We sell to machine builders who put robots into end-of-line packing cells, and they keep asking us for a small palletizing arm. It takes cartons off a conveyor and stacks them on a pallet, bolted down inside a fence. I want 15 kg at the flange, gripper included, and 1,510 mm of reach from the waist axis to the tool axis. It should swing at 175 degrees a second, at least 150 degrees to either side, and turn the carton at 330 degrees a second with up to 27.5 N m. The carton has to stay level through the whole move, and nothing may sag when the power drops. Placing should repeat within 0.1 mm.

The customers' grippers bolt to an ISO 9409-1-40-4-M6 face and need air, 24 V and a few signals close by. The base, with its sockets but without the cable plugs, has to stand on a 600 x 450 mm plinth. Keep the arm under 200 kg so that an ordinary shop hoist can set it. It runs from our existing cabinet, which takes 220 V and 2.7 kVA and connects by a power cable and a signal cable. The halls are dry, with cardboard dust and no washdown.

We expect to build about 300 a year. It's a middle-priced product: people compare us on price, but they come back for uptime. We're a machine-building shop, so tooling has to pay for itself at that number, and our fitters have a hoist, a bench press and hand tools, not special rigs. A customer's own mechanic should be able to change a motor.

**Design reasoning**

**What the carton asks of the arm**

The payload is 15 kg, about 150 N, and the worst place for it is full reach. I set the shoulder 150 mm ahead of the waist axis and 458 mm up, with a lower arm of 605 mm, a forearm of 630 mm and the tool axis 135 mm ahead of the wrist. With the lower arm leaning 80 degrees forward and the forearm level, that gives 150 + 605 sin 80° + 630 + 135 = 1,511 mm.

A palletized carton only needs to move in three directions and turn about a vertical axis, so four driven axes are enough if something holds the flange level. One way is a fifth motor at the wrist. The other is a pair of parallelograms. Payload and wrist would put about 30 N m on that motor, so it would be about the tool motor's size, but it needs its own drive, brake and two more leads through every joint, and a fault in it tips the carton. I take the parallelograms.

A horn on the turret, a rear rod and the rear leg of a crank at the elbow keep the crank level. The crank's front leg, an upper rod and a mast on the wrist pass that on. The flange then only translates, so the shoulder feels the payload as if it hung at the wrist pivot, 1,226 mm out.

**Keeping the rods away from dead centre**

A parallelogram folds flat when its rod lines up with its leg. The front leg is 205 mm forward and 115 mm up, so the fold comes at atan(115/205) = 29.3 degrees of forearm rise. The controller stops at 20, and with a carton on at 12; I still reckon the rod's load with the full payload at 20, which is the safe side. The rod's lever about the wrist is 115 mm with the forearm level and 38 mm at 20 degrees. The payload's 20 N m then pulls the rod with about 520 N, and roughly 800 N with the wrist's own weight. I size the rod joints for 2 kN, more than twice that. The shock of an emergency stop with the forearm high is to be tested, and so is a run into the forearm's upper stop, which loads the rear rod through the crank. At the pad's full 30 kN that is 30 × 88/285 = 9 kN with the lower arm upright, and 23 kN with it 80 degrees forward, so rear rod, pins and horn must first be worked out for it and strengthened where they fall short.

The rear leg is 285 mm back and 65 mm up. That tilt places its folds at 103 degrees forward and 77 degrees back, outside the shoulder's range of 80 forward and 45 back.

The rods are ductile iron I-sections, 35 and 22 mm wide. The rear one bows 43 mm away from the lower arm, for more room at full reach. Six pivots carry pairs of taper roller bearings, on 15 mm journals at the rods and 30 mm at the elbow and wrist. A shim under each cap is ground 0.02 mm thinner than the measured gap, so preload does not depend on the casting's depth.

**Four drives**

*Shoulder.* At full reach, with estimated masses for wrist, forearm, crank with rods and lower arm, the moment is 9.81 × (15×1.226 + 8×1.226 + 14×0.75 + 8×0.6 + 31×0.3) ≈ 520 N m. A 7.2 N m motor through 105 to 1 at 80% gives 605 N m, and the reducer is rated at 600. This decides the forearm's material. Its casting weighs about 9 kg in aluminium. The same walls in iron would add some 15 kg at 0.85 m, or 125 N m, and overload the shoulder. So forearm, crank and wrist are A356, while base, turret and lower arm are ductile iron.

*Elbow.* Payload, wrist and forearm need about 165 N m. A 2.4 N m motor through 126 to 1 gives 242. I considered leaving this motor in the turret and driving the forearm by a push rod, which would take about 40 N m off the shoulder. But the elbow works over 170 degrees, and at 85 degrees from square a push rod keeps only 9% of its leverage. The motor goes on the elbow axis.

*Waist.* The inertia at full reach is about 74 kg m². A 4 N m motor through 103 to 1 gives 330 N m, which reaches 175 deg/s in 0.7 s; short peaks do it faster. A coaxial motor would block the centre, where I want the cables. So the motor stands 100 mm off the axis and drives a hollow cycloidal reducer through 24 and 76 teeth of module 2. The 0.06 mm of play at the teeth becomes 0.06/76/32.54 × 1,510 = 0.04 mm at the tool.

*Tool.* A strain-wave set of 50 to 1, rated at 33 N m, covers the 27.5 N m. Its 400 W motor turns at 2,750 rpm for 330 deg/s. A crossed roller bearing carries the flange.

Every motor has a spring-applied brake. The shoulder's holds 10 × 105 = 1,050 N m and the elbow's 3.2 × 126 = 403 N m, both more than twice the load.

**Running into the ends**

At full speed the waist carries ½ × 74 × 3.05² = 345 J. A pad that gives 6 mm would see an average of 57 kN. Instead, a lug under the turret pushes a sliding dog into one of two 80 mm polyurethane buffers inside the drum, with an estimated stroke of 38 mm and a peak of 24 kN. Contact is at 167 degrees.

Shoulder and elbow have 12 mm pads that meet cast lugs just beyond the working range. A separate pair of lugs between forearm and wrist meets at 25 degrees, because a pad on the forearm alone would not stop the wrist from snapping over dead centre.

**Castings and turned pieces for 300 a year**

Die-casting tools would not pay back, and the hollow arms would take much welding and straightening. Sand castings with cores suit the number. Most walls are 6 mm, 7 in the base, with 1.2 degrees of draft. Seats, joint faces and screw holes are machined. Shafts, caps, sleeve and flange are turned from bar. The two waist gears are hobbed last, in steel already at about 30 HRC, so no quench warps them. Plates, shims and gasket are cut by laser.

**Cables, grease and the order of work**

Ten lines, the air tube among them, run from the rear plate through a 39 mm sleeve in the waist. There are 950 mm between the clips, so 165 degrees of swing twists them by about 174 degrees a metre. At shoulder, elbow and wrist those that go on pass in open loops on the side away from the rods. The harness goes in made up and tested, plug after plug. Gripper air and an eight-pole M12 socket end at the wrist.

The waist is built upside down on the bench: turret, reducer, base, sleeve. Then come the waist motor, the lower arm with both reducers, the shoulder motor, the forearm and the wrist. Rods and crank follow, then harness and covers. The elbow reducer hides the back of the elbow shaft, so the crank's bearings are drawn on by pullers in the shaft ends. Three motors come off by their flange screws, the waist's once its hood is off, and the tool's comes off with its adapter, by four M5 screws. For the shoulder or elbow motor the arm must be slung and bolted fast first, because the brake leaves with it. The same locking bolt then sets that axis's zero; a 6 mm pin does it for the waist and a blade in two slots for the tool.

**Check against the brief**

- Payload 15 kg: met on holding torque, 520 of 600 N m at the shoulder. Lifting at the shoulder's top speed is short-time work: at 2,890 rpm the 1.5 kW motor gives only about 417 N m continuously. Its effective torque over a working cycle is still to be worked out.
- Reach: met, 1,511 mm.
- Swing: range met, 165 degrees each way. For 175 deg/s the motor turns at 3,005 rpm, just over its rated 3,000; the supplier must state what it permits, then to be tested.
- Carton turn: met, 330 deg/s and 33 N m.
- Level carton: the linkage holds it, but stiffness falls with the square of the rod's lever. I estimate 0.15 degrees of tilt with the forearm about 12 degrees up and 0.4 to 0.6 with the forearm 20 degrees up. To be tested; stack high layers with the forearm lower where possible. With a carton on, the controller stops at 12 degrees, which costs 630 × (sin 20° − sin 12°) = 84 mm of stacking height. Whether the customers' stacks allow that tilt and loss is still to be asked; if not, the crank's front leg and the mast must be taller.
- No sag on power loss: not met yet. The brakes hold the arm, but how far it drops while they close is to be tested. The drives must carry it on their stored charge until the brakes have closed, and the stop circuit must take their torque off only then; whether the existing cabinet can do both is to be worked out.
- Repeatability 0.1 mm: to be tested.
- Tool face, air, 24 V and signals: met, with 2 A and six signals.
- Plinth: met, 501 x 382 mm over feet and sockets.
- Mass under 200 kg: 160 kg is the design figure; my own rough estimate is 176. Either passes; to be weighed.
- Cabinet: met for the two cables, with a socket for each. The motors add up to 3.85 kW against 2.7 kVA, so the controller limits their joint demand; to be tested.
- Dust: to be tested. Drives and pivots are sealed, but with its other openings bare the arm would not reach even IP 30, which keeps out a 2.5 mm rod, and dust would get into the cable rooms. So vents and drains have filter discs, and rubber plugs close the two core holes in the lower arm. Foam tape wound round the leads fills the grommets. Liquid gasket closes the covers. It must also close the lower arm's four clamping threads, and sealant the 4 mm gap between base and plinth once the base is bolted down; neither is in the model yet. I state IP 30 until a dust test shows more; how warm the waist motor then runs is to be measured.
- Motor change by a customer's mechanic: met on strength, as the locking bolt holds shoulder or elbow at twice the load; the change itself is to be tested. It takes hand tools, a sling, fresh liquid gasket for the waist motor's hood or the tool motor's adapter and, with a stuck brake, a prop.
- Uptime: not shown. The life of reducers, bearings and harness must be worked out for a customer's daily cycle, and the harness run on trial.
- Fitters' tools: not shown. The pressing forces, and whether the lower arm fits under the bench press, are to be worked out.
- Middle price and tooling: not costed. Patterns and core boxes must be priced against 300 a year.

Other weak spots remain. The elbow motor runs at 3,255 rpm at 155 deg/s, above its rated 3,000, which its supplier must confirm. The shoulder pads stop the loaded arm only from about 105 deg/s with the brake's help, so the controller slows it near its limits. The closing elbow pad will not catch a falling forearm, which must be slung before its brake is released. A forgotten sling would drop the arm on the mechanic, so shoulder and elbow each take a locking bolt, good for twice the load, and a sign near each motor says to fit it first. One such bolt comes in the box, turned from 42CrMo4, with a 10 mm shank and an M12 neck that keeps it from working out. The shoulder's fits with the lower arm upright, where either joint carries 165 N m at most. Twice that is 330 / 0.110 = 3,000 N on the shoulder's bolt and 330 / 0.088 = 3,750 N on the elbow's. The shoulder's has the wider gap to cross, 6 mm, and bends at about 3,000 × 10 / 98 = 310 MPa, under half its yield. The bolt fits in one pose only; if a stuck brake keeps the slung arm from it, a prop under the arm must take its place. The first turret and base castings should be sectioned at the disc and the gussets, where thick metal may leave voids.

**The arm can still sag when the power drops**

The model below has nothing that carries the arm between the power cut and the closing of the brakes. How long the drives' charge lasts, and how late the stop circuit can take their torque off, must be worked out on the existing cabinet before the first delivery.

design.py (build123d, millimetres) builds the pieces and their assembly, and ends with product, the parts list, where each made piece names the folder of its shop programs. Its other words: bodies: what moves as one, the first standing still; joins: how the copies of a body hold; joints: a tree, each at 0 in the pose drawn; stops: copies that meet at the end of a range; loops: pins that close a linkage; couples: gears, screws, belts and cables; cables: drawn only; order: each copy with the way it comes from, and how far; show: about six seconds of the product at work; stands: false if it is held, hung or bolted down; mounted: what a wall, door or bench holds; yearly: how many are made in a year; spec: the ratings, loads, sizes and flows of such a product; drives: what moves each axis; tools: tool points with their payload; unit: two parts of one bought reducer or screw. Part 1 of 4:

FILE: design.py
"""Four-axis palletizing robot: 15 kg payload, 1510 mm reach, flange kept level by two parallelograms."""

import math
from functools import cache
from types import SimpleNamespace as Sizes

from build123d import *


def polar(r, angle, about=(0, 0)):
    return (about[0] + r * math.cos(math.radians(angle)), about[1] + r * math.sin(math.radians(angle)))


def ring(r, count, start=0, about=(0, 0)):
    return [polar(r, start + 360 * k / count, about) for k in range(count)]


def shifted(point, by):
    return (point[0] + by[0], point[1] + by[1])


def four_ways(x, y):
    return [(x, y), (-x, y), (-x, -y), (x, -y)]


# ---------------------------------------------------------------- skeleton
# Links are drawn flat: X along the link, Z out from the robot's middle plane toward the rods.
SHOULDER = (150, 458)
LOWER_ARM, FOREARM = 605, 630
TOOL_AHEAD, TOOL_DROP = 135, 135
REAR_LEG, FRONT_LEG = (-285, 65), (205, 115)  # of the crank; horn and mast repeat them
LEAN_BACK, FOREARM_RISE = 29, 11.5
ARM_ANGLE = 90 + LEAN_BACK
ELBOW = polar(LOWER_ARM, ARM_ANGLE, SHOULDER)
WRIST = polar(FOREARM, FOREARM_RISE, ELBOW)
HORN, CRANK_REAR = shifted(SHOULDER, REAR_LEG), shifted(ELBOW, REAR_LEG)
CRANK_FRONT, MAST = shifted(ELBOW, FRONT_LEG), shifted(WRIST, FRONT_LEG)
J1_RANGE, J2_BACK, J2_FORWARD, J3_CLOSE, J3_OPEN, J4_RANGE = 165, 45, 80, 70, 100, 360

SIDE = Rot(90, 0, 0)  # stands a flat drawing up in the robot's middle plane
FLIP = Rot(180, 0, 0)
UPRIGHT = Rot(-90, 0, 0)  # a vertical axis within a flat drawing

# ---------------------------------------------------------------- shop sizes
DRAFT = 1.2
WALL, BASE_WALL = 6, 7  # of the castings
LEAD_IN = 0.5
THREAD_RELIEF = 2  # the threads under the large caps and the side panel begin this deep, so that their screws have 5 to stretch
RING_LEAD_IN = (2 * math.tan(math.radians(30)), 2)  # wide and deep, where an O-ring enters a bore
PITCH = {3: 0.5, 4: 0.7, 5: 0.8, 6: 1, 8: 1.25, 10: 1.5, 12: 1.75}
CLEARANCE = {3: 3.4, 4: 4.5, 5: 5.5, 6: 6.6, 8: 9, 10: 11, 12: 13.5}
HEAD = {3: 5.5, 4: 7, 5: 8.5, 6: 10, 8: 13, 10: 16, 12: 18}  # ISO 4762
HEXAGON = {3: 2.5, 4: 3, 5: 4, 6: 5, 8: 6, 10: 8, 12: 10}
COUNTERBORE = {3: 6, 4: 7.5, 5: 10, 6: 11, 8: 14, 10: 18, 12: 19}
DRILL_POINT = 140
BEARING_FIT, DOWEL_FIT = 0.015, 0.012  # interference of the bearings on their seats, and of an m6 dowel in its hole
CABLE_HOLE = 40  # takes a grommet
THREAD = Sizes(  # depths of the castings' threads
    sleeve=9, lift=14, plate=9, box=10, clip=12, j1_buffer=22, j1_case=16, stop_pad=8, motor=15, hood=12, earth=9, j2_bolt=21, j3_bolt=17, pad=10,
    j3_motor=10, panel=11, adapter=12, spline=10, retainer=9, pot_pad=6, mast=8, j4_motor=10, tool=8, flexspline=9)

# ---------------------------------------------------------------- bought drives
# Cycloidal reducers: the output face is z = 0, the motor comes from +z. Sizes are those of their class, not of one maker
J1_REDUCER = Sizes(ratio=32.54, carrier=160, length=66, bore=50, body=190, nose=8, flange=222, front=47, back=69, end=77,
                   case_holes=ring(103, 8, 37.5), case_screw=8, bolts=ring(62, 9), bolt=10, spur=40, spur_at=61, input=82, face_ring=99, dowel=8, dowel_at=polar(62, 20))
J2_REDUCER = Sizes(ratio=105, carrier=124, length=60, bore=24, body=150, nose=7, flange=183, front=15, back=37, end=62,
                   case_holes=ring(84, 12), case_screw=8, bolts=ring(48, 3, 47) + ring(48, 3, 73), bolt=12, spur=52, spur_at=36, input=20, face_ring=115, dowel=10, dowel_at=polar(48, 24))
J3_REDUCER = Sizes(ratio=126, carrier=88, length=54, bore=20, body=108, nose=8, flange=133, front=11, back=29, end=55,
                   case_holes=ring(61.5, 16, 11.25), case_screw=5, bolts=ring(34, 3, 47) + ring(34, 3, 73), bolt=8, spur=36, spur_at=26, input=16, face_ring=79, dowel=8, dowel_at=polar(32, 24))
SPUR_WIDTH, BOLT_SUNK, PILOT_DEPTH = 8, 13, 3
# The pilot centres each carrier, and a diamond dowel only clocks it: its two lands stand across the radius, so it floats 0.07 in and out.
# With the bolts' friction J2 holds 4000 N m and J3 1380, against 3000 and 1225 in an emergency stop
DOWEL_LONG, DOWEL_PLAY = {8: 20, 10: 30}, 0.03  # half of it stands in the carrier, with this play; both holes are blind, so it cannot work out
DOWEL_LAND, DOWEL_WAIST = {8: 1.6, 10: 2}, 0.75  # the diamond's lands, and its width between them as a share of the diameter
SEAT_PLAY = 0.1  # round the J1 carrier, onto which the base is lowered blind
CORD, GROOVE_DEEP, GROOVE_WIDE = 2.5, 2, 3.15  # O-rings
# Servo motors: the flange face is z = 0, the shaft points to -z, the sockets to +y. Standard flanges; the shafts are ordered short.
# turns: the way in which the angled power and encoder sockets are set.
J1_MOTOR = Sizes(frame=110, flange=12, body=115, brake=150, length=185, cap=86, pilot=95, pilot_high=5, holes=ring(65, 4, 45), screw=8, shaft=19, out=33, collar=11, key=6, end_screw=6, plug=23, turns=(0, 180))
J2_MOTOR = Sizes(frame=130, flange=12, body=150, brake=175, length=215, cap=104, pilot=110, pilot_high=6, holes=ring(72.5, 4, 45), screw=8, shaft=22, out=33, collar=7, key=6, end_screw=6, plug=23, turns=(0, 0))
J3_MOTOR = Sizes(frame=80, flange=8, body=112, brake=150, length=174, cap=66, pilot=70, pilot_high=3, holes=ring(45, 4, 45), screw=5, shaft=19, out=22, collar=4, key=6, end_screw=5, plug=17, turns=(180, 180))
J4_MOTOR = Sizes(frame=60, flange=7, body=68, brake=97, length=120, cap=50, pilot=50, pilot_high=3, holes=ring(35, 4, 45), screw=4, shaft=14, out=24, collar=12.5, key=5, end_screw=6, plug=17, turns=(180, 155))
ENCODER_PLUG, SOCKET_HIGH, PLUG_THREAD = 15, 20, 9  # no power plug fits an encoder's socket
J1_MOTOR_RING = 99  # O-ring in the face under the J1 motor
KEY_PROUD = {5: 2, 6: 2.5}  # DIN 6885
J2_SEAL, J3_SEAL, SLEEVE_SEAL, FLANGE_SEAL = (35, 52, 7), (30, 47, 7), (45, 62, 8), (48, 58, 7)  # shaft, seat, width
# Strain wave cup set, size 20
WAVE = Sizes(ratio=50, outside=70, width=7.5, holes=ring(31, 12, 15), screw=3, cup=21.3, pitch=50.8, boss=32, boss_high=4.3, bore=16, bolts=ring(12, 8), bolt=5, hub=24, hub_top=12.2)
ROLLER = Sizes(bore=40, outside=65, width=10)  # crossed roller bearing
GEAR_BEARING = Sizes(bore=55, outside=72, width=9, shoulder=58, abutment=69, play=0.3)  # 6811: one in the turret, and one with end play in the J1 carrier

# ---------------------------------------------------------------- passive pivots
# Two taper roller bearings face to face, closed by the cap's spigot. At assembly the gap under the cap's flange is measured, and the shim is ground
# PRELOAD thinner; its stock takes up the 0.4 by which a pair of bearings may be long. Shoulder and spigot keep to the bearings' abutment
# diameter, with room for the cage inside it. Bearings, seals, spacers and shims
SMALL = Sizes(boss=54, bore=15, outside=35, width=11.75, cup=10, cone=11, abutment=29, cage=2, seat=21, press=0.04, seal=(20, 30, 5), cap=54, crown=29, cap_high=14, room=24,
              screw=3, screw_r=22, relief=0, washer=22, end_screw=6, spacer=21, rollers=14, roller=4.7, race=13.6)
LARGE = Sizes(boss=84, bore=30, outside=55, width=17, cup=13, cone=17, abutment=48, cage=3, seat=36, press=0.07, seal=(35, 48, 5), cap=78, crown=48, cap_high=17, room=42,
              screw=4, screw_r=33, relief=THREAD_RELIEF, washer=37, end_screw=8, spacer=37, rollers=19, roller=5.9, race=22.2)
CAP_FLANGE, CAP_SPIGOT, CAP_ROOF, SHIM, PRELOAD = 6, 2.5, 6, 1, 0.02
SEAL_SHOULDER, PIN_HEAD, WASHER_HIGH, RUNNING_GAP = 1.5, 6, 4, 2
CAP_SCREW_ANGLES = (0, 45, 90, 180, 225, 270)
CAP_TURN = Sizes(rear=0, hub=90, front=0, wrist=90, horn=0, mast=0)
GREASE_PLUG, PORT_THREAD = 8, 10
PIN_HEAD_D, PIN_DIMPLE, SHAFT_HEAD_D = 34, 14, 42

# ---------------------------------------------------------------- base
DRUM_R, DRUM_TOP, BASE_PARTING, FOOT_HIGH = 158, 157, 4, 24
FOOT = [(42, 120, 2), (110, 66, 2), (168, 66, 4), (179, 112, 10), (179, 172, 8), (155, 191, 8), (131, 191, 8), (42, 178, 2)]
GUSSET = [(43, 140, 0), (72, 128, 0), (72, 167, 0), (140, 177, 0), (140, 191, 0), (43, 177, 2)]
GUSSET_SIDE = [(30, 20, 0), (133, 20, 0), (130, 29, 0), (93, 55, 25), (68, 146, 0), (30, 146, 0)]
LIFT_PAD, LIFT_PAD_HIGH, LIFT_X, LIFT_Z = [(40, 170, 2), (66, 170, 2), (66, 190, 3), (40, 190, 3)], 50, 53, (13, 38)
RIB_ANGLE, RIB_TOP, RIB_REACH, RIB_THICK, SILL_HIGH = 33, 108, 200, 13, 15
ANCHORS, ANCHOR_D, ANCHOR_SPOT, ANCHOR_SEAT = four_ways(140, 148), 18, 34, 22  # M16 anchor bolts
DOWELS, DOWEL_D = [(163, 126), (163, -126)], 12
BOX_REAR, BOX_HALF, BOX_TOP, BOX_PAD, BOX_PAD_FRONT = -287, 92, 146, 153, -214
DECK, DECK_UNDER, DECK_BOSS_R, DECK_RIBS = 92, 76, 88, (45, 135, 225, 315)
BASE_CLIP, BASE_WAY_TOP = (-163, -21, 92), 67  # the clip's screw in the connector box, and the way from there into the drum
BASE_EARTH = (-45, 0)  # under the deck
BASE_CORED = 42  # the cast hole in the deck
DRAINS, DRAIN_D = ring(125, 4, 22.5), 9
PORT_HALF, PORT_Z = 72, (26, 130)  # the opening behind the connector plate
PLATE = Sizes(thick=5, gasket=1, half=89, z=(9, 150), corner=5, screw=5)
PLATE_HOLES = [(y, z) for y in (-81, 81) for z in (18, 80, 141)]
SOCKET = Sizes(at=[(50, 78), (-8, 78)], long=93, wide=43, high=29, cutout=(35, 65), holes=four_ways(16, 41.5), screw=4)  # heavy-duty bulkhead housing, size 10B
AIR_INLET, GREASE_INLET, INLET_D, EARTH_STUD = (-55, 114), (-55, 84), 14, (-55, 44)
BATTERY_COVER = [(-286, -55, 3), (-232, -55, 3), (-218, -41, 3), (-218, 41, 3), (-232, 55, 3), (-286, 55, 3)]
BATTERY_COVER_HIGH, COVER_WALL, BATTERY_SCREW_SEAT = 35, 4, 30
BATTERY_SCREWS = [(-279, -48), (-279, 48), (-232, -46), (-232, 46)]
BOARD = Sizes(at=(-252, -16), size=(48, 40), thick=1.6, holes=four_ways(20, 16), hole=3.2, standoff=6)
PACK = Sizes(at=(-252, 27), size=(56, 19, 16), holes=[(-16, 0), (16, 0)], cell=(14.5, 50.5), cell_z=13)
BOARD_PLUGS = Sizes(cell=(-8, 13), spare=(8, 13), encoders=(0, -11), high=8)
BATTERY_WAY, BATTERY_WAY_D, BATTERY_WAY_DEEP = (-252, 11), 8, BOX_PAD - BOX_TOP + BASE_WALL

# ---------------------------------------------------------------- turret
NECK_R, NECK_FOOT, DISC_R, DISC_FOOT, DISC_TOP = 156, DECK + J1_REDUCER.back, 184, 173, 204
RING_R, RING_NEAR, RING_FAR, RING_FLOOR = 98, 78, -15, 8
CHEEK_NEAR, CHEEK_FOOT, CHEEK_RIB_NEAR, CHEEK_RIB = 40, 168, 66, 10
CHEEK_PAD = [(160, 198, 1), (178, 198, 1), (206, 284, 6), (196, 304, 3)]
BULGE, BULGE_NEAR = [(-177, 199, 3), (20, 199, 3), (97, 250, 4), (97, 308, 4), (30, 335, 12), (-66, 335, 12), (-100, 316, 6), (-128, 312, 4), (-137, 297, 4), (-177, 297, 3)], 135
HOUSING, HOUSING_NEAR = [(-152, 230, 3), (88, 260, 3), (84, 355, 4), (-28, 401, 6), (-113, 399, 4), (-152, 298, 6)], 110
NOSE, NOSE_NEAR = [(85, 252, 2), (126, 272, 4), (116, 298, 4), (85, 312, 2)], 78
NOSE_ROOM = [(80, 258, 3), (117, 276, 3), (111, 292, 3), (80, 306, 3)]  # cored out
HORN_ROOM = [(-145, 288, 4), (-88, 288, 4), (-112, 380, 4)]  # cored out under the horn's rear rim
TOWER_FAR, TOWER_TOP = 141, 402  # the walls round the J1 motor
TOWER = [(-176, 0, 8), (-140, -45, 8), (34, -45, 4), (35, 0, 200), (32, TOWER_FAR, 10), (-173, TOWER_FAR, 10)]
HOOD_SIDE, HOOD_BEVEL = [(-220, 360, 0), (70, 360, 0), (70, 408, 0), (8, 433, 20), (-58, 419, 60), (-220, 419, 0)], 12
HOOD_SCREWS, HOOD_SCREW_SEAT = [(-162, 130), (22, 130), (23, -34), (-136, -33)], 409
HORN_FAR, HORN_NEAR, HORN_FLOOR = 82, 122, (100, 94)
TURRET_OUTLET = (-4, 290)  # x, z in the tower's far wall
MODULE, PINION_TEETH, GEAR_TEETH, BACKLASH = 2, 24, 76, 0.03  # off each gear: 0.04 of play at the tool, at full reach
GEAR_CENTRES, J1_MOTOR_ANGLE = MODULE * (PINION_TEETH + GEAR_TEETH) / 2, 150
J1_MOTOR_AT, J1_MOTOR_FACE = polar(GEAR_CENTRES, J1_MOTOR_ANGLE), 220
GEAR_FOOT, GEAR_WIDTH, GEAR_ROOM, GEAR_ROOF, PINION_ROOM, PINION_FLOOR = 180, 14, 164, 198, 62, 174
GEAR_SEAT_PAD = 28  # covers the seat of the gear's upper bearing between tower and cheek, this far out
GEAR_WAYS, GEAR_WAY_D = ring(56, 3), 9  # the grease passes through them
GEAR_SCREWS, GEAR_SCREW_SUNK, GEAR_BORE = ring(35, 6), 5.5, 47
PINION_FOOT, PINION_WIDTH, PINION_LONG, PINION_HUB, PINION_RECESS = 179, 16, 30, 34, 7
SLEEVE = Sizes(bore=39, pilot=49, flange=72, thick=6, top=222, holes=ring(30, 4, 45), screw=5, groove=12)
RELIEF = Sizes(inside=116, outside=149, top=194)  # the cored ring under the disc
HORN_RIBS = [((-55, 332), (-26, 370), 4, 100), ((-19, 336), (-5, 344), 7, 102), ((0, 352), (83, 316), 3, 116)]  # at its foot: ends, half width, face
CLIP_ANGLE, CLIP_R = 125, 108
CLIP_FOOT, WAIST_CLIP_FOOT, WAIST_CLIP_ANGLE = 34, 44, 215  # from the bundle to the screw of an angle clip
# Each reducer is flushed from one port to another; those beside a motor stand 9 clear of it, for the gun. J1 is filled from below, through its carrier
GREASE_PORTS = Sizes(j1_in=polar(44.5, 100), j1_out=(62, 42), j2=ring(77, 2, 105), j3=ring(50, 2))
J1_GREASE_WAY, J2_PORT_RUN = 6, 12  # the J2 ports run on into the side of the grease room

# ---------------------------------------------------------------- lower arm
ARM = Sizes(hub=89, top=62, parting=100, hub_far=90, hub_near=135, middle=168, top_near=143, top_far=70, bevel=14, rim=17, floor=127, upper_floor=133, top_floor=120)
ARM_FRONT, ARM_REAR = [(165, -36, 300), (459, -35, 400)], [(455, 86, 250), (335, 78, 600), (215, 87, 600)]
ARM_RAMPS = Sizes(rise=(20, 95), fall=(335, 400), far=(474, 534), floor=(328, 388), step=482)
ARM_WINDOW = [(474, -9, 4), (549, 12, 12), (474, 56, 4)]
ARM_PAD, ARM_CLAMP_HOLES, ARM_BOSS = [(465, 7), (465, 46)], [(162, -6), (162, 55)], 16
ARM_CABLE_HOLES = [(205, 28), (340, 36)]
ARM_CLIPS = [shifted(p, (-CLIP_FOOT, 0)) for p in ARM_CABLE_HOLES]
VENT_D = 6.6  # in the far walls of both arms
ARM_CORE_HOLES, CORE_PLUG_FEET, CORE_PLUG_LONG = [((14, 146), (36, 146), 11), ((14, 111), (34, 111), 7)], (147, 467), 6  # rubber plugs close them
ARM_LUG_ANGLE, ARM_REAR_PAD = -102, [(200, 84), (222, 84)]

# ---------------------------------------------------------------- forearm
FORE = Sizes(hub=78, boss=73, boss_near=66, half=52, bevel=12, parting=28, tip=40, tip_far=18, tip_near=98, motor_face=-14, motor_room=138, floor=4, jog=(453, 525), far_jog=(488, 571))
FORE_UNDER, FORE_OVER = [(85, -25, 150), (215, 22, 300)], [(190, 105, 400), (-30, 94, 100), (-120, 50, 16), (-156, -2, 16)]
PANEL = [(121, 10, 6), (190, 33, 200), (265, 36, 8), (253, 78, 8), (170, 87, 200), (88, 78, 6)]
PANEL_THICK, PANEL_SCREWS = 3, [(124, 23), (245, 58), (104, 69)]
FORE_WINDOW = [(136, 30, 8), (190, 44, 100), (232, 46, 8), (230, 70, 8), (170, 76, 100), (118, 70, 8)]
FORE_CABLE_HOLES = [(180, 58), (400, 34)]
FORE_VENTS = [(140, 50), (222, 58)]
FORE_CLIPS, TAIL_CLIP = [(62, 72), shifted(FORE_CABLE_HOLES[1], (-CLIP_FOOT, 0))], (-86, 38)
FORE_PADS = [((244, 88, 260, 101), (18, 38)), ((586, -40, 611, -28), (19, 36))]  # on its back and under its tip: sides, and ends across the arm
TAIL_POCKET = [(-136, 3, 5), (-80, -22, 5), (-80, 27, 5), (-118, 27, 5)]

# ---------------------------------------------------------------- crank and rods
CRANK = Sizes(near=200, far=160, hub_far=146, parting=182, floor=184, end_floor=190, back_floor=173)
CRANK_POCKETS = [[(-256, 46, 3), (-201, 36, 60), (-46, -23, 4), (-46, 18, 40), (-15, 46, 4), (-45, 46, 60), (-192, 70, 100), (-254, 78, 3)],
                 [(4, 54, 6), (38, 32, 40), (48, 0, 3), (106, 33, 60), (183, 85, 3), (169, 108, 3), (121, 85, 60), (84, 78, 60)]]
CRANK_PAD = [(-30, 50, 2), (26, 56, 2), (24, 71, 2), (-27, 62, 2)]
CRANK_HOLES, CRANK_HOLE_D = [(-32, 40), (24, 51)], 6.6
CRANK_END_HOLES = [(-243, 62), (163, 88)]  # hold the ends down for boring
CRANK_STEPS = (-200, 100)  # where the pockets' floors rise toward the ends
CRANK_RELIEF = 9  # bevel behind the rear leg, which passes the lower arm at full reach
CRANK_NIPPLES = [((0, 0), LARGE, -90), (FRONT_LEG, SMALL, -52)]
ROD = Sizes(far=132, near=150, eye=44, collar=30, rim=5, sunk=5)
REAR_ROD_EYE = 36  # behind the crank, where it passes the lower arm at full reach
ROD_CRANK_END, ROD_FIXED_END = CRANK.far - RUNNING_GAP, HORN_NEAR + RUNNING_GAP
REAR_ROD_WIDE, REAR_ROD_BOW, REAR_ROD_KNEE, UPPER_ROD_WIDE = 35, 43, 95, 22

# ---------------------------------------------------------------- wrist
BRACKET = Sizes(r=42, far=-20, near=15, plate=8)
BRACKET_SLOT = [(-45, -48, 5), (-45, -60, 5), (25, -130, 5), (80, -130, 5), (80, -48, 8)]  # between its two plates, open below
POT = Sizes(r=53, foot=-104, top=-69, bore=56, spigot=72, clear=58, aside=(-2, 4))  # the room for motor and tools lies aside, away from the mast's foot
ROLLER_FOOT = POT.foot + PILOT_DEPTH - ROLLER.width
HUB = Sizes(outside=48, high=5, pilot=14)  # seats on the tool flange
HUB_SHIM = (50, 40, 1)  # DIN 988, chosen so that the hub nips the bearing's inner ring by 0.02
WAVE_SEAT = ROLLER_FOOT + ROLLER.width + HUB_SHIM[2] + HUB.high + WAVE.cup
ADAPTER = Sizes(outside=98, high=20, recess=6.5, bore=30, holes=[polar(43, a) for a in (20, 160, 200, 340)], screw=5)
RETAINER = Sizes(flange=96, nose=76, step=-113, foot=-122, holes=ring(42.5, 6), screw=4, lip=3, nip=0.2)  # the nip clamps the bearing, at 75 MPa on the shoulder, and is filled with liquid gasket
FLANGE = Sizes(outside=50, thick=9, centre=25, centre_deep=6, holes=ring(20, 4, 45), screw=6, dowel=(20, 0), dowel_d=6, dowel_deep=7)  # ISO 9409-1-40-4-M6
MAST_SIDE = [(-77, 40, 0), (-58, 92, 6), (50, HORN_NEAR, 60), (160, HORN_NEAR, 0), (160, 84, 0), (40, 84, 0), (0, 72, 0), (-45, 40, 0)]  # height, distance out
MAST_POCKET = [(131, -52, 6), (176, -47, 10), (207, 88, 4), (178, 98, 4), (139, 47, 60), (107, 0, 8)]
MAST_FLOOR, MAST_PAD = 96, [(147, 24), (173, 24)]
POT_PLUG_Y, POT_PLUG_RECESS, POT_PAD_HOLES = -78, (12, 2), [(-9, 52.5), (9, 52.5)]
POT_OUTLET_Y = -94  # for the grease
AIR_UNION, TOOL_CLIP = (62, -82), (28, -68)
WRIST_CLIP, WRIST_CLIP_FAR = (0, -37), -42

# ---------------------------------------------------------------- stops and zero pins
# J1 carries 74 kg m2 at full reach with 15 kg: 345 J at 175 deg/s. At 167 degrees a lug under the turret meets a dog, and pushes it along the
J1_LUG = Sizes(inside=115, outside=143, half_angle=6.5, foot=135)
DOG = Sizes(inside=102, outside=145, body=40, finger=66, bevel=4, parting=5, abutment=(14, 36))
J1_BUFFER = Sizes(d=40, long=80, r=120, angle=32, stud=8, stud_long=20, nip=0.8)
# A pad gives 6 mm and takes 70 J at 30 kN; the ends of its screws' heads are then the hard stop.
STOP_PAD = Sizes(wide=20, long=40, thick=12, plate=2, holes=[(0, -10), (0, 10)], screw=4)
# J2: a finger behind the lower arm has a pad on each side. They meet a lug and a rib on the ring just beyond the range, and are solid 3.1 degrees
# further on, before the rear rod reaches the arm. With the brake that halts the loaded arm from 105 deg/s; the controller slows it toward its limits.
J2_FINGER = Sizes(angle=78, inside=100, outside=121, thick=28, end=42, root=83, near=124, flare=46, pad=(110, 62))
J2_OVERRUN = 0.5
RING_LUG, RING_RIB = Sizes(out=120, wide=28, back=106), Sizes(out=132, wide=12, near=106)
# J3: a lug on the forearm has a pad that meets a lug behind the crank at 22 degrees above level and is solid at 26. The upper parallelogram
RISE_STOP = 22
FORE_LUG = Sizes(angle=66, inside=75, outside=110, thick=32, seat=86, near=130, pad=(88, 108))
CRANK_LUG = Sizes(root=52, inside=72, outside=98, thick=40, end=86, knee=134)
# Closing, an ear on the forearm meets a narrow pad on a tooth behind the lower arm, and is solid before the wrist reaches the turret. The pad lies
# in the gap between both arms, where the forearm's tail passes it. Both outlines have x out from the elbow, along the faces that meet.
J3_OVERRUN = 1
ELBOW_PAD = Sizes(wide=14, long=32, thick=12, plate=2, holes=[(0, -8), (0, 8)], screw=4)
EAR = Sizes(angle=-69, top=ARM.top_far - RUNNING_GAP, outline=[(60, 0, 2), (109, 0, 2), (109, 14, 5), (52, 42, 2)])
TOOTH = Sizes(pad=92, end=FORE.half + RUNNING_GAP, outline=[(75, -9, 2), (75, -22, 2), (89, -33, 4), (109, -23, 5), (109, -9, 2)],
              root=[(60, -9, 2), (89, -34, 4), (110, -24, 5), (110, -7, 5), (98, 16, 2), (60, 16, 2)])
# Wrist: near that fold the upper rod has little leverage. A lug behind the forearm's tip meets one on the wrist's hub, so no load takes the wrist over dead centre.
WRIST_STOP = 25  # between forearm and wrist
TIP_LUG = Sizes(angle=160, inside=45, outside=94, thick=18, far=0)  # runs out into the step of the tip
WRIST_LUG = [(30, 0, 2), (58, 0, 2), (56, 12, 4), (26, 30, 4)]
# A setting pin drops through two reamed holes with J1 at 0, a locking bolt with the lower arm upright and the forearm j3_drop below level. On J4 a blade enters two slots.
ZERO = Sizes(pin=6, deep=6, j1=polar(172, 71), j2=110, j2_boss=36, j3=88, j3_drop=30, blade=3, slot=1)
# The locking bolt comes in the box: a head of 16, an M12 neck 12 long and a shank of 10 that ends 65 from the head. It also holds J2 or J3 while the motor
# is off. Its hole in the J2 finger crosses the one for the pads' screws, between their ends
LOCK = Sizes(pin=10, neck=12, neck_deep=13, deep=(14, 24))


# ================================================================ features
def hub(centre, r):
    """An outline's arc about a given centre; other entries are corners (x, y, radius)."""
    return (*centre, r, "centre")


def tangents(arcs):
    """The straight from each arc (centre, radius; negative for a hollow) to the next: its start, end and direction."""
    lines = []
    for (a, ra), (b, rb) in zip(arcs, arcs[1:] + arcs[:1]):
        angle = math.atan2(b.Y - a.Y, b.X - a.X) - math.asin((rb - ra) / (b - a).length)
        way, out = Vector(math.cos(angle), math.sin(angle)), Vector(math.sin(angle), -math.cos(angle))
        lines.append((a + out * ra, b + out * rb, way))
    return lines


def outline(corners, inset=0.0, z=0.0):
    """The closed anticlockwise outline through corners and hubs, moved inward by inset."""
    if len(corners) == 1:
        return Wire.make_circle(corners[0][2] - inset, Plane((*corners[0][:2], z)))
    ways = [way for _, _, way in tangents([(Vector(c[0], c[1]), c[2] if len(c) > 3 else 0) for c in corners])]
    arcs = []
    for corner, before, after in zip(corners, ways[-1:] + ways, ways):
        centre, r = Vector(corner[0], corner[1], z), corner[2] - inset
        if len(corner) == 3:
            hand = math.copysign(1, before.cross(after).Z)
            r = hand * max(corner[2] - hand * inset, 0.5) if corner[2] else 0
            centre += Vector(-before.Y - after.Y, before.X + after.X) * ((r + inset) / (1 + before.dot(after)))
        arcs.append((centre, r))
    lines, edges = tangents(arcs), []
    for (_, r), before, (start, end, _) in zip(arcs, lines[-1:] + lines, lines):
        if r:
            edges.append(Edge.make_tangent_arc(before[1], before[2], start))
        edges.append(Edge.make_line(start, end))
    return Wire(edges)


def taper(distance):
    return abs(distance) * math.tan(math.radians(DRAFT))


def slab(corners, z0, z1, parting, rounds=(0, 0), bevels=(0, 0), inset=0.0):
    """An outline drawn from z0 to z1 with draft both ways from the parting; its two rims rounded or bevelled."""
    levels = [(z0, bevels[0]), *[(z, 0) for z in (z0 + bevels[0], parting, z1 - bevels[1]) if z0 < z < z1], (z1, bevels[1])]
    least = max(rounds) + inset * any(rounds) + taper(max(abs(z0 - parting), abs(z1 - parting))) + 0.6
    corners = [(*c[:2], max(c[2], least)) if len(c) == 3 and c[2] else c for c in corners]
    body = Solid.make_loft([outline(corners, inset + taper(z - parting) + bevel, z) for z, bevel in levels], ruled=True)
    for r, z in zip(rounds, (z0, z1)):
        if r:
            body = body.fillet(r, [e for e in body.edges() if abs(e.start_point().Z - z) + abs(e.position_at(0.5).Z - z) < 1e-4])
    return body


def pocket(corners, floor, mouth, r=0, inset=0.0):
    """A cast pocket that widens from its floor, which is blended by r, to its mouth."""
    up = mouth > floor
    return slab(corners, min(floor, mouth), max(floor, mouth), mouth, (r, 0) if up else (0, r), inset=inset)


def prism(corners, z0, z1, inset=0.0):
    return Solid.extrude(Face(outline(corners, inset, z0)), (0, 0, z1 - z0))


def across(corners, half=300):
    """A side profile (x, z) drawn right across Y."""
    return SIDE * prism(corners, -half, half)


def along(corners, half=400):
    """A profile (y, z) drawn right along X."""
    return Plane.YZ.location * prism(corners, -half, half)


def rectangle(x0, y0, x1, y1, r=0):
    return [(x0, y0, r), (x1, y0, r), (x1, y1, r), (x0, y1, r)]


def sharp(*points):
    return [(*p, 0) for p in points]


def sector(inside, outside, half_angle, r):
    return [(*polar(radius, hand * half_angle), r) for radius, hand in ((inside, -1), (outside, -1), (outside, 1), (inside, 1))]


def oval(a, b, r):
    return [hub(a, r), hub(b, r)]


def corner_block(point, r, middle):
    """The outline of a screw boss that runs out into the corner farthest from the middle."""
    (x0, x1), (y0, y1) = (sorted((v - math.copysign(r, v - m), v + math.copysign(4 * r, v - m))) for v, m in zip(point, middle))
    return rectangle(x0, y0, x1, y1, r)


def quarters(shape):
    """The shape and its mirror images in the other three quarters."""
    half = [shape, shape.mirror(Plane.XZ)]
    return half + [s.mirror(Plane.YZ) for s in half]


def chamfered(profile):
    """A turned profile of (diameter, z) or (diameter, z, chamfer) as plain (radius, z) points."""
    points, result = [Vector(p[0] / 2, p[1]) for p in profile], []
    for k, (given, point) in enumerate(zip(profile, points)):
        if len(given) == 2:
            result.append(point)
        else:
            result += [point + (other - point).normalized() * given[2] for other in (points[k - 1], points[(k + 1) % len(points)])]
    return [(p.X, p.Y) for p in result]


def spun(profile):
    return Solid.revolve(Face(Wire.make_polygon([(r, 0, z) for r, z in chamfered(profile)])), 360, Axis.Z)


def tube(outside, inside, z0, z1):
    return spun([(inside, z0), (outside, z0), (outside, z1), (inside, z1)])


def point_depth(d):
    return d / 2 / math.tan(math.radians(DRILL_POINT / 2))


class TappedHole(BasePartObject):
    """A blind thread below z = 0, drilled three pitches deeper unless that depth is given; its mouth is opened as deep as relief."""

    def __init__(self, d, depth, drilled=None, relief=0):
        core, drilled = d - PITCH[d], drilled or depth + 3 * PITCH[d]
        mouth = [(CLEARANCE[d], 1), (CLEARANCE[d], -relief), (d, -relief - point_depth(CLEARANCE[d] - d))] if relief else [(d, 1)]
        super().__init__(spun([(0, 1), *mouth, (d, -depth), (core, -depth), (core, -drilled), (0, -drilled - point_depth(core))]), mode=Mode.SUBTRACT)


class ReamedHole(BasePartObject):
    """A blind reamed hole below z = 0, drilled a little deeper."""

    def __init__(self, d, depth):
        core = d - 0.2
        super().__init__(spun([(0, 1), (d, 1), (d, -depth), (core, -depth), (core, -depth - 1), (0, -depth - 1 - point_depth(core))]), mode=Mode.SUBTRACT)


class Bore(BasePartObject):
    """A stepped bore below z = 0 from (diameter, depth) pairs; then come that step's lead-in and, if it differs, the lead-in's depth."""

    def __init__(self, *steps, above=0):
        profile, top = [(0, above), (steps[0][0] + 2 * sum(steps[0][2:3]), above)], 0
        for d, depth, *lead in steps:
            profile += [(d + 2 * lead[0], -top), (d, -top - lead[-1])] if lead else [(d, -top)]
            profile.append((d, -depth))
            top = depth
        super().__init__(spun([*dict.fromkeys(profile), (0, -top)]), mode=Mode.SUBTRACT)


def on(face, points):
    """Locations for points on a face whose z points out of the metal."""
    return [face * Pos(*p) for p in points]


def near(point, z):
    return Pos(*point, z)


def far(point, z):
    return Pos(*point, z) * FLIP


def flank(point, z, hand):
    """An upright face of a flat drawing that looks along hand x Y; its own y runs along Z."""
    return Plane((*point, z), x_dir=(-hand, 0, 0), z_dir=(0, hand, 0)).location


def cap_holes(size, turn=0):
    return [polar(size.screw_r, turn + a) for a in CAP_SCREW_ANGLES]


def cap_thread(size):
    return 2 * size.screw + 3


def seal_room(size):
    """From the back of a pivot's boss to its first bearing."""
    return SEAL_SHOULDER + size.seal[2] + size.cage


def pivot_steps(size, thick):
    return (size.outside, thick - seal_room(size), LEAD_IN), (size.seal[1], thick - SEAL_SHOULDER, LEAD_IN), (size.seal[1] - 4, thick + 1)


def motor_steps(motor, seal, through):
    """Pilot, seal seat and shaft way under a motor's flange."""
    return (motor.pilot, motor.pilot_high + 1, LEAD_IN), (seal[1], motor.pilot_high + seal[2] + 1.5, LEAD_IN), (seal[1] - 8, through + 1)


def port_steps(through):
    """A grease port: the plug's thread, and its core drilled on."""
    return (GREASE_PLUG, PORT_THREAD), (GREASE_PLUG - PITCH[GREASE_PLUG], through)


# ================================================================ castings
# Each has a rough form, with stock on the faces that are machined, and a cored room.
ABUTMENT_AT = Rot(0, 0, 180 + J1_BUFFER.angle) * Pos(0, J1_BUFFER.long / 2 - J1_BUFFER.nip)  # what the J1 buffers bear on


def base_rough(stock=0):
    with BuildPart() as base:
        add(slab([hub((0, 0), DRUM_R)], BASE_PARTING, DRUM_TOP + stock, BASE_PARTING))
        add(quarters(slab(FOOT, -stock, FOOT_HIGH, BASE_PARTING, (0, 1.5))))
        add(quarters(slab(GUSSET, FOOT_HIGH - 6, DRUM_TOP, FOOT_HIGH) & across(GUSSET_SIDE)))
        add(quarters(slab(LIFT_PAD, BASE_PARTING, LIFT_PAD_HIGH, BASE_PARTING, (0, 2))))
        rib = slab(rectangle(DRUM_R - 20, -RIB_THICK / 2, RIB_REACH, RIB_THICK / 2), FOOT_HIGH - 6, DRUM_TOP, FOOT_HIGH)
        rib &= across(sharp((DRUM_R - 6, 0), (RIB_REACH + 10, 0), (RIB_REACH - 2, FOOT_HIGH), (DRUM_R - 6, RIB_TOP + 6)))
        add([Rot(0, 0, a) * rib for a in (RIB_ANGLE, -RIB_ANGLE)])
        add(slab(rectangle(120, -80, FOOT[2][0] - 1, 80), BASE_PARTING, SILL_HIGH, BASE_PARTING))
        box = slab(rectangle(BOX_REAR - 20, -BOX_HALF, -100, BOX_HALF), BASE_PARTING, BOX_PAD + stock, BASE_PARTING)
        add(box & across(sharp((BOX_REAR - stock, 0), (-90, 0), (-90, BOX_TOP), (BOX_PAD_FRONT + 2, BOX_TOP), (BOX_PAD_FRONT - 8 - stock, BOX_PAD + 3 + stock), (BOX_REAR - stock, BOX_PAD + 3 + stock))))
        add(pocket([hub((0, 0), DRUM_R - BASE_WALL - 3)], DECK, DRUM_TOP + 10, 5), mode=Mode.SUBTRACT)
        add(slab([hub((0, 0), DECK_BOSS_R)], DECK - 2, DECK + PILOT_DEPTH + stock, DECK))
        thick, high = DOG.abutment
        abutment = ABUTMENT_AT * slab(rectangle(DOG.inside - 2, 0, DOG.outside - 2, thick, 3), DECK - 2, DECK + high, DECK, (0, 2))
        add([abutment, abutment.mirror(Plane.XZ)])
    return base.part


def base_room(stock=0):
    with BuildPart() as room:
        add(slab([hub((0, 0), DRUM_R - BASE_WALL)], -30, DECK - BASE_WALL, BASE_PARTING, (0, 5)))
        add([Rot(0, 0, a) * across(sharp((74, DECK_UNDER + 1), (DRUM_R, 45), (DRUM_R, DECK), (74, DECK)), BASE_WALL / 2) for a in DECK_RIBS], mode=Mode.SUBTRACT)
        add(prism([hub((0, 0), DECK_BOSS_R - 12)], DECK_UNDER - stock, DECK), mode=Mode.SUBTRACT)
        inside = along(rectangle(-BOX_HALF + BASE_WALL + 1, BASE_PARTING + BASE_WALL, BOX_HALF - BASE_WALL - 1, BOX_TOP - BASE_WALL, 5)) & prism(rectangle(BOX_REAR + 16, -100, -100, 100), 0, DRUM_TOP)
        add(inside - prism([hub((0, 0), DRUM_R - 1)], 0, DRUM_TOP))
        add(along(rectangle(-PORT_HALF + 12, BASE_PARTING + BASE_WALL, PORT_HALF - 12, BASE_WAY_TOP, 8)) & prism(rectangle(-200, -100, -132, 100), 0, DECK))
        add(along(rectangle(-PORT_HALF, PORT_Z[0], PORT_HALF, PORT_Z[1], 6)) & prism(rectangle(BOX_REAR - 10, -100, BOX_REAR + 20, 100), 0, DRUM_TOP))
        add(Plane.YZ.location * prism([hub(BASE_CLIP[1:], 10)], BASE_CLIP[0], -DRUM_R + 8), mode=Mode.SUBTRACT)
        add(slab([hub((0, 0), BASE_CORED / 2)], DECK_UNDER - 10, DECK + 25, DECK_UNDER - 10))
    return room.part


BASE_REAR = Plane((BOX_REAR, 0, 0), x_dir=(0, -1, 0), z_dir=(-1, 0, 0)).location
BASE_CLIP_AT = Plane(BASE_CLIP, x_dir=(0, 0, -1), z_dir=(-1, 0, 0)).location
GUSSET_TOP = GUSSET_SIDE[-1][1]
LIFT_HOLES = [Plane((x, side * (LIFT_PAD[2][1] - taper(z - BASE_PARTING)), z), z_dir=(0, side, 0)).location for side in (-1, 1) for x in (-LIFT_X, LIFT_X) for z in LIFT_Z]
BOX_TAPS = {4: BATTERY_SCREWS, 3: [shifted(BOARD.at, p) for p in BOARD.holes] + [shifted(PACK.at, p) for p in PACK.holes]}


BASE_SLEEVE_STEPS = ((SLEEVE.pilot, DECK - DECK_UNDER + 1, 1),)
BASE_PILOT_STEPS = ((J1_REDUCER.carrier + SEAT_PLAY, PILOT_DEPTH, LEAD_IN),)


def make_base():
    with BuildPart() as base:
        add(base_rough())
        add(base_room(), mode=Mode.SUBTRACT)
        with Locations((0, 0, DECK + PILOT_DEPTH)):
            Bore(*BASE_PILOT_STEPS)
        with Locations(far((0, 0), DECK_UNDER)):
            Bore(*BASE_SLEEVE_STEPS)
            with Locations(*J1_REDUCER.bolts):
                Bore((CLEARANCE[J1_REDUCER.bolt], DECK - DECK_UNDER))
            with Locations(*SLEEVE.holes):
                TappedHole(SLEEVE.screw, THREAD.sleeve)
        with Locations(*on(Pos(0, 0, DECK), DRAINS)):
            Bore((DRAIN_D, BASE_WALL + 1))
        with Locations(*on(Pos(0, 0, FOOT_HIGH), ANCHORS)):
            Bore((ANCHOR_SPOT, FOOT_HIGH - ANCHOR_SEAT), (ANCHOR_D, FOOT_HIGH))
        with Locations(*on(Pos(0, 0, FOOT_HIGH), DOWELS)):
            Bore((DOWEL_D, FOOT_HIGH))
        with Locations(*LIFT_HOLES):
            TappedHole(8, THREAD.lift)
        with Locations(*on(BASE_REAR, PLATE_HOLES)):
            TappedHole(PLATE.screw, THREAD.plate)
        for d, points in BOX_TAPS.items():
            with Locations(*on(Pos(0, 0, BOX_PAD), points)):
                TappedHole(d, THREAD.box)
        with Locations(near(BATTERY_WAY, BOX_PAD)):
            Bore((BATTERY_WAY_D, BATTERY_WAY_DEEP + 1))
        with Locations(far(BASE_EARTH, DECK_UNDER)):
            TappedHole(5, THREAD.earth)
        with Locations(BASE_CLIP_AT):
            TappedHole(6, THREAD.clip)
        with Locations(near(J1_REDUCER.dowel_at, DECK)):
            ReamedHole(J1_REDUCER.dowel, DOWEL_LONG[J1_REDUCER.dowel] / 2)
        with Locations(near(GREASE_PORTS.j1_in, DECK)):
            Bore((J1_GREASE_WAY, DECK - DECK_UNDER))
        with Locations(near(ZERO.j1, GUSSET_TOP)):
            ReamedHole(ZERO.pin, ZERO.deep)
    return base.part


BUFFER_SEATS = [Rot(0, 0, hand * J1_BUFFER.angle) * flank((J1_BUFFER.r, -hand * J1_BUFFER.long / 2), J1_BUFFER.d / 2 + 0.5, hand) for hand in (1, -1)]


def stop_dog_rough(stock=0):
    """Drawn about the J1 axis, standing on the deck."""
    ends = [polar(math.hypot(r, J1_BUFFER.long / 2 - 4), J1_BUFFER.angle - math.degrees(math.atan2(J1_BUFFER.long / 2 - 4, r))) for r in (DOG.inside, DOG.outside + 5)]
    body = [(x, -y, 2) for x, y in ends] + [(x, y, 2) for x, y in ends[::-1]]
    with BuildPart() as dog:
        add(slab(body, -stock, DOG.body, DOG.parting) & slab([hub((0, 0), DOG.outside)], -stock, DOG.body, DOG.parting, bevels=(DOG.bevel + stock, 0)))
        add(pocket([hub((0, 0), J1_LUG.inside - 1)], DOG.body - 5, DOG.body + 1), mode=Mode.SUBTRACT)  # passes the reducer's screws
        add(slab(sector(J1_LUG.inside, J1_LUG.outside, J1_LUG.half_angle, 3), DOG.body - 1, DOG.finger, DOG.body, (0, 1.5)))
    return dog.part


def make_stop_dog():
    with BuildPart() as dog:
        add(stop_dog_rough())
        add([seat * prism(rectangle(-40, -30, 40, 30), 0, 20) for seat in BUFFER_SEATS], mode=Mode.SUBTRACT)
        with Locations(*BUFFER_SEATS):
            TappedHole(J1_BUFFER.stud, THREAD.j1_buffer)
    return dog.part


OUTLET_CLIP = SIDE * far(shifted(TURRET_OUTLET, (-CLIP_FOOT, 0)), -TOWER_FAR)
SHOULDER_CLIP, WAIST_CLIP = polar(CLIP_R, CLIP_ANGLE, SHOULDER), polar(WAIST_CLIP_FOOT, WAIST_CLIP_ANGLE)
J1_LUG_OUTLINE = sector(J1_LUG.inside, J1_LUG.outside, J1_LUG.half_angle, 3)
J2_ZERO = polar(ZERO.j2, 90 + J2_FINGER.angle, SHOULDER)
# The faces that the J2 pads meet: x runs out along them, y toward the finger at the forward stop and away from it at the back one
RING_LUG_AT, RING_RIB_AT = (SIDE * Pos(*SHOULDER) * Rot(0, 0, 90 + J2_FINGER.angle + hand * (lean + J2_OVERRUN)) * Pos(0, hand * (J2_FINGER.thick / 2 + STOP_PAD.thick - taper(J2_FINGER.pad[1])))
                            for hand, lean in ((-1, J2_FORWARD), (1, J2_BACK)))


def horn_rough(stock):
    rim = [(-97, 310, 2), (15, 322, 2), (-22, 399, 20), (-75, 464, 60), hub(HORN, SMALL.boss / 2 + 1), (-152, 466, 60), (-119, 395, 40)]
    hollow = [(-90, 325, 4), (5, 325, 4), (-30, 394, 20), (-82, 458, 60), (-111, 506, 4), (-150, 499, 4), (-142, 467, 60), (-108, 396, 40)]
    floor = along(sharp((300, HORN_FLOOR[1]), (400, HORN_FLOOR[1]), (435, HORN_FLOOR[0]), (560, HORN_FLOOR[0]), (560, 150), (300, 150)))
    with BuildPart() as horn:
        add(slab(rim, HORN_FAR + 2, HORN_NEAR - 1, HORN_FAR, (0, 1.5)))
        add(slab(HOUSING, RING_FAR + 1, HOUSING_NEAR, 0, (0, 2)))
        add(pocket(hollow, 80, 130) & floor, mode=Mode.SUBTRACT)
        add(slab([hub(HORN, SMALL.boss / 2)], HORN_FAR - stock, HORN_NEAR, HORN_FAR))
        rib = slab(oval(HORN, (-108, 452), 4), HORN_FAR + 10, HORN_NEAR - 2, HORN_FAR)
        add(rib & along(sharp((455, 90), (530, 90), (530, 125), (502, 125), (455, HORN_FLOOR[0] - 1))))
        add([slab(oval(a, b, half), HORN_FLOOR[1] - 2, face, HORN_FLOOR[1], (0, 1.5)) for a, b, half, face in HORN_RIBS])
    return horn.part

def turret_rough(stock=0):
    cheek = [(30, 198, 2), (CHEEK_FOOT, 198, 2), hub(SHOULDER, RING_R - 1), (30, 380, 2)]
    crown = along(sharp((-200, 100), (200, 100), (200, DISC_TOP - taper(200)), (0, DISC_TOP), (-200, DISC_TOP - taper(200))))
    with BuildPart() as turret:
        add(spun([(0, NECK_FOOT - stock), (2 * NECK_R, NECK_FOOT - stock), (2 * NECK_R, DISC_FOOT), (2 * DISC_R, DISC_FOOT, 1), (2 * DISC_R, DISC_TOP + 5), (0, DISC_TOP + 5)]) & crown)
        sunk = pocket([(0, 150, 2), (CHEEK_FOOT - CHEEK_RIB - 16, 150, 2), hub(SHOULDER, RING_R - CHEEK_RIB), (0, 480, 2)], CHEEK_NEAR, 80, 4)
        add(SIDE * (slab(cheek, RING_FAR + 1, CHEEK_RIB_NEAR, 0, (2, 2)) - sunk))
        add(SIDE * slab(CHEEK_PAD, -6, CHEEK_RIB_NEAR - 8, 0, (0, 1)))
        add(SIDE * slab([hub(SHOULDER, RING_R)], RING_FAR - stock, RING_NEAR, 0))
        add(SIDE * slab(oval(SHOULDER_CLIP, SHOULDER, 10), RING_FAR - stock, 6, 0))  # for the cable clip
        lug = [(RING_R - 22, -RING_LUG.wide, 2), (RING_LUG.back - 12, -RING_LUG.wide, 4), (RING_LUG.out, -RING_LUG.wide / 2, 4), (RING_LUG.out, 0, 2), (RING_R - 22, 0, 2)]
        add(RING_LUG_AT * slab(lug, 0, RING_NEAR, 0))
        add(RING_RIB_AT * slab(rectangle(RING_R - 10, 0, RING_RIB.out, RING_RIB.wide, 2), 0, RING_NEAR - 1, 0))
        add(RING_RIB_AT * slab(rectangle(RING_R - 4, 0, RING_RIB.out, RING_RIB.wide, 2), 0, RING_RIB.near, 0, (0, 1.5)))
        add(SIDE * slab(oval(J2_ZERO, SHOULDER, 11), RING_FAR - stock, ZERO.j2_boss, 0))
        add(prism(J1_LUG_OUTLINE, J1_LUG.foot, NECK_FOOT + 1, -stock))
        x, y = GREASE_PORTS.j1_out
        add(SIDE * slab(rectangle(x - 11, DISC_TOP - 6, x + 11, DISC_TOP + 3), -y - 11, RING_FAR + 5, 0))  # for the J1 grease outlet
        add(SIDE * slab(rectangle(TOWER[3][0] - WALL, DISC_TOP - 6, x - 9, GEAR_ROOF + GEAR_BEARING.width + WALL), -GEAR_SEAT_PAD, 0, 0))
        add(SIDE * slab(BULGE, RING_FAR + 2, BULGE_NEAR, 0, (0, 2)))
        add(SIDE * slab(NOSE, CHEEK_NEAR - 4, NOSE_NEAR, CHEEK_NEAR - 4, (0, 1.5)))
        add(SIDE * horn_rough(stock))
        add(prism(TOWER, DISC_TOP - 10, TOWER_TOP + stock) & along(sharp((-60, DISC_TOP - 8), (0, DISC_TOP - 8), (150, DISC_TOP - 8 + taper(150)), (150, 420), (-60, 420))))
    return turret.part


J1_MOTOR_SEAT = Pos(*J1_MOTOR_AT, J1_MOTOR_FACE) * Rot(0, 0, J1_MOTOR_ANGLE + 90)


def turret_room(stock=0):
    with BuildPart() as room:
        add(prism(TOWER, DISC_TOP + 2, TOWER_TOP + 20, WALL))
        add([prism(corner_block(p, 7, J1_MOTOR_AT), TOWER_TOP - 22, TOWER_TOP + 30) for p in HOOD_SCREWS], mode=Mode.SUBTRACT)
        add(SIDE * prism(BULGE, -4, BULGE_NEAR - WALL, WALL + 2))
        add(SIDE * prism([(-128, 300, 5), (76, 300, 5), (74, 348, 5), (-30, 388, 5), (-104, 388, 5)], -4, HORN_FAR + 2))
        add(SIDE * prism([(24, 300, 5), (77, 300, 5), (76, 347, 5), (-16, 385, 4)], HORN_FAR - 10, HOUSING_NEAR - WALL - 2))
        add(SIDE * prism([(20, 212, 5), (CHEEK_FOOT - 10, 212, 5), (204, 358, 5), (120, 350, 40), (20, 340, 5)], RING_FAR + WALL + 1, CHEEK_NEAR - WALL))
        add([SIDE * prism(NOSE_ROOM, 0, NOSE_NEAR - WALL), SIDE * prism(HORN_ROOM, 0, HOUSING_NEAR - WALL - 2)])
        add(SIDE * prism([hub(TURRET_OUTLET, CABLE_HOLE / 2)], -TOWER_FAR - 10, -TOWER_FAR + WALL + 4))
        pad = J1_MOTOR.frame / 2 + 1
        add(J1_MOTOR_SEAT * prism(rectangle(-pad, -pad, pad, pad, 8), -20, stock), mode=Mode.SUBTRACT)
        add(prism([hub((0, 0), GEAR_BEARING.outside / 2 + 8), hub(WAIST_CLIP, 9)], DISC_TOP, J1_MOTOR_FACE), mode=Mode.SUBTRACT)
    return room.part


def turret_relief():
    with BuildPart() as relief:
        add(spun([(2 * RELIEF.inside, 150), (2 * RELIEF.outside, 150), (2 * RELIEF.outside, RELIEF.top, 4), (2 * RELIEF.inside, RELIEF.top, 4)]))
        add([prism([hub(J1_MOTOR_AT, PINION_ROOM / 2 + 8)], 140, 200), prism(rectangle(100, -20, 160, 20), 140, 200)], mode=Mode.SUBTRACT)
    return relief.part


J2_OUTPUT = ARM.hub_far + PILOT_DEPTH
TURRET_UNDER = far((0, 0), NECK_FOOT)
RING_FRONT, RING_BACK = SIDE * near(SHOULDER, RING_NEAR), SIDE * far(SHOULDER, RING_FAR)
HORN_CAP = SIDE * far(HORN, HORN_FAR)
J1_CASE_HOLES = [(x, -y) for x, y in J1_REDUCER.case_holes]
J1_STEPS = ((J1_REDUCER.body, J1_REDUCER.end - J1_REDUCER.back + 1, *RING_LEAD_IN), (GEAR_ROOM, GEAR_ROOF - NECK_FOOT), (GEAR_BEARING.outside, GEAR_ROOF + GEAR_BEARING.width - NECK_FOOT, LEAD_IN),
            (SLEEVE_SEAL[1], GEAR_ROOF + GEAR_BEARING.width + SLEEVE_SEAL[2] + 1 - NECK_FOOT, LEAD_IN), (SLEEVE_SEAL[0] + 5, J1_MOTOR_FACE - NECK_FOOT + 1))
PINION_STEPS = ((J1_MOTOR.pilot, J1_MOTOR.pilot_high + 1, LEAD_IN), (PINION_ROOM, J1_MOTOR_FACE - PINION_FLOOR))
J2_STEPS = ((J2_REDUCER.flange + 1, RING_NEAR - J2_OUTPUT + J2_REDUCER.back), (J2_REDUCER.body, RING_NEAR - RING_FLOOR, *RING_LEAD_IN))
J2_MOTOR_STEPS = motor_steps(J2_MOTOR, J2_SEAL, RING_FLOOR - RING_FAR)
J2_SCREW_SUNK, J3_SCREW_SUNK = 14, 16
TURRET_FLOOR = Pos(0, 0, DISC_TOP + 2)


def make_turret():
    with BuildPart() as turret:
        add(turret_rough())
        add([turret_room(), turret_relief()], mode=Mode.SUBTRACT)
        with Locations(TURRET_UNDER):
            Bore(*J1_STEPS)
            with Locations(*J1_CASE_HOLES):
                TappedHole(J1_REDUCER.case_screw, THREAD.j1_case)
        with Locations(near(ZERO.j1, DISC_TOP)):
            Bore((ZERO.pin, DISC_TOP - DISC_FOOT))
        with Locations(SIDE * far(J2_ZERO, RING_FAR)):
            Bore((LOCK.neck, LOCK.neck_deep), (LOCK.pin, ZERO.j2_boss - RING_FAR))
        with Locations(J1_MOTOR_SEAT):
            Bore(*PINION_STEPS)
            with Locations(*J1_MOTOR.holes):
                TappedHole(J1_MOTOR.screw, THREAD.motor)
        add(J1_MOTOR_SEAT * tube(J1_MOTOR_RING + 2 * GROOVE_WIDE, J1_MOTOR_RING, -GROOVE_DEEP, 0), mode=Mode.SUBTRACT)
        with Locations(near(WAIST_CLIP, J1_MOTOR_FACE)):
            TappedHole(6, THREAD.clip)
        with Locations(*on(Pos(0, 0, TOWER_TOP), HOOD_SCREWS)):
            TappedHole(5, THREAD.hood)
        with Locations(RING_FRONT):
            Bore(*J2_STEPS)
        with Locations(RING_BACK):
            Bore(*J2_MOTOR_STEPS)
            with Locations(*J2_REDUCER.case_holes):
                Bore((COUNTERBORE[J2_REDUCER.case_screw], J2_SCREW_SUNK), (CLEARANCE[J2_REDUCER.case_screw], RING_NEAR - RING_FAR))
            with Locations(*J2_MOTOR.holes):
                TappedHole(J2_MOTOR.screw, THREAD.motor)
            with Locations(*GREASE_PORTS.j2):
                TappedHole(GREASE_PLUG, PORT_THREAD, RING_FLOOR - RING_FAR + J2_PORT_RUN)
        with Locations(TURRET_FLOOR * Pos(*GREASE_PORTS.j1_out)):
            Bore((GREASE_PLUG, DISC_TOP + 2 - GEAR_ROOF), above=1)
        with Locations(SIDE * far(SHOULDER_CLIP, RING_FAR)):
            TappedHole(6, THREAD.clip)
        with Locations(HORN_CAP):
            Bore(*pivot_steps(SMALL, HORN_NEAR - HORN_FAR))
            with Locations(*cap_holes(SMALL, CAP_TURN.horn)):
                TappedHole(SMALL.screw, cap_thread(SMALL))
        with Locations(OUTLET_CLIP):
            Bore((6, WALL + 1))
    return turret.part


def hood_form(wall, foot):
    roof = SIDE * slab(HOOD_SIDE, -TOWER_FAR - 2 + wall, -TOWER[1][1] + 2 - wall, 0, bevels=(HOOD_BEVEL, HOOD_BEVEL), inset=wall)
    return slab(TOWER, foot, TOWER_TOP + 40, TOWER_TOP - 10, inset=wall) & roof


def hood_rough(stock=0):
    return hood_form(0, TOWER_TOP - stock)


def hood_room():
    return hood_form(COVER_WALL + 1, TOWER_TOP - 8) - [slab(corner_block(p, 7, J1_MOTOR_AT), TOWER_TOP - 9, TOWER_TOP + 40, TOWER_TOP + 40) for p in HOOD_SCREWS]


def make_hood():
    with BuildPart() as hood:
        add(hood_rough())
        add(hood_room(), mode=Mode.SUBTRACT)
        with Locations(*on(Pos(0, 0, TOWER_TOP + 40), HOOD_SCREWS)):
            Bore((COUNTERBORE[5], TOWER_TOP + 40 - HOOD_SCREW_SEAT), (CLEARANCE[5], 40))
    return hood.part


def battery_cover_rough(stock=0):
    return slab(BATTERY_COVER, -stock, BATTERY_COVER_HIGH, -5, (0, 2))


def battery_cover_room():
    room = pocket(BATTERY_COVER, BATTERY_COVER_HIGH - COVER_WALL, -5, 2, inset=COVER_WALL)
    return room - [slab(corner_block(p, 4.5, BATTERY_WAY), -6, BATTERY_COVER_HIGH, BATTERY_COVER_HIGH) for p in BATTERY_SCREWS]


def make_battery_cover():
    with BuildPart() as cover:
        add(battery_cover_rough())
        add(battery_cover_room(), mode=Mode.SUBTRACT)
        with Locations(*on(Pos(0, 0, BATTERY_COVER_HIGH), BATTERY_SCREWS)):
            Bore((COUNTERBORE[4], BATTERY_COVER_HIGH - BATTERY_SCREW_SEAT), (CLEARANCE[4], BATTERY_COVER_HIGH))
    return cover.part


ARM_TOP = (LOWER_ARM, 0)
ARM_OUTLINE = [hub((0, 0), ARM.hub), *ARM_FRONT, hub(ARM_TOP, ARM.top), *ARM_REAR]
FINGER_AT, ARM_ZERO = Rot(0, 0, J2_FINGER.angle), (LOWER_ARM - ZERO.j3, 0)
FINGER_SEATS = [FINGER_AT * flank((J2_FINGER.pad[0], hand * J2_FINGER.thick / 2), J2_FINGER.pad[1], hand) for hand in (-1, 1)]
FINGER_TAPS = on(FINGER_SEATS[1], STOP_PAD.holes)  # right through for both pads, from the side that looks away from the elbow
FINGER_END = FINGER_AT * far((ZERO.j2, 0), J2_FINGER.end)
TOOTH_AT = Pos(*ARM_TOP) * Rot(0, 0, EAR.angle - 90 - J3_CLOSE - J3_OVERRUN) * Pos(0, taper(TOOTH.end - FORE.parting))
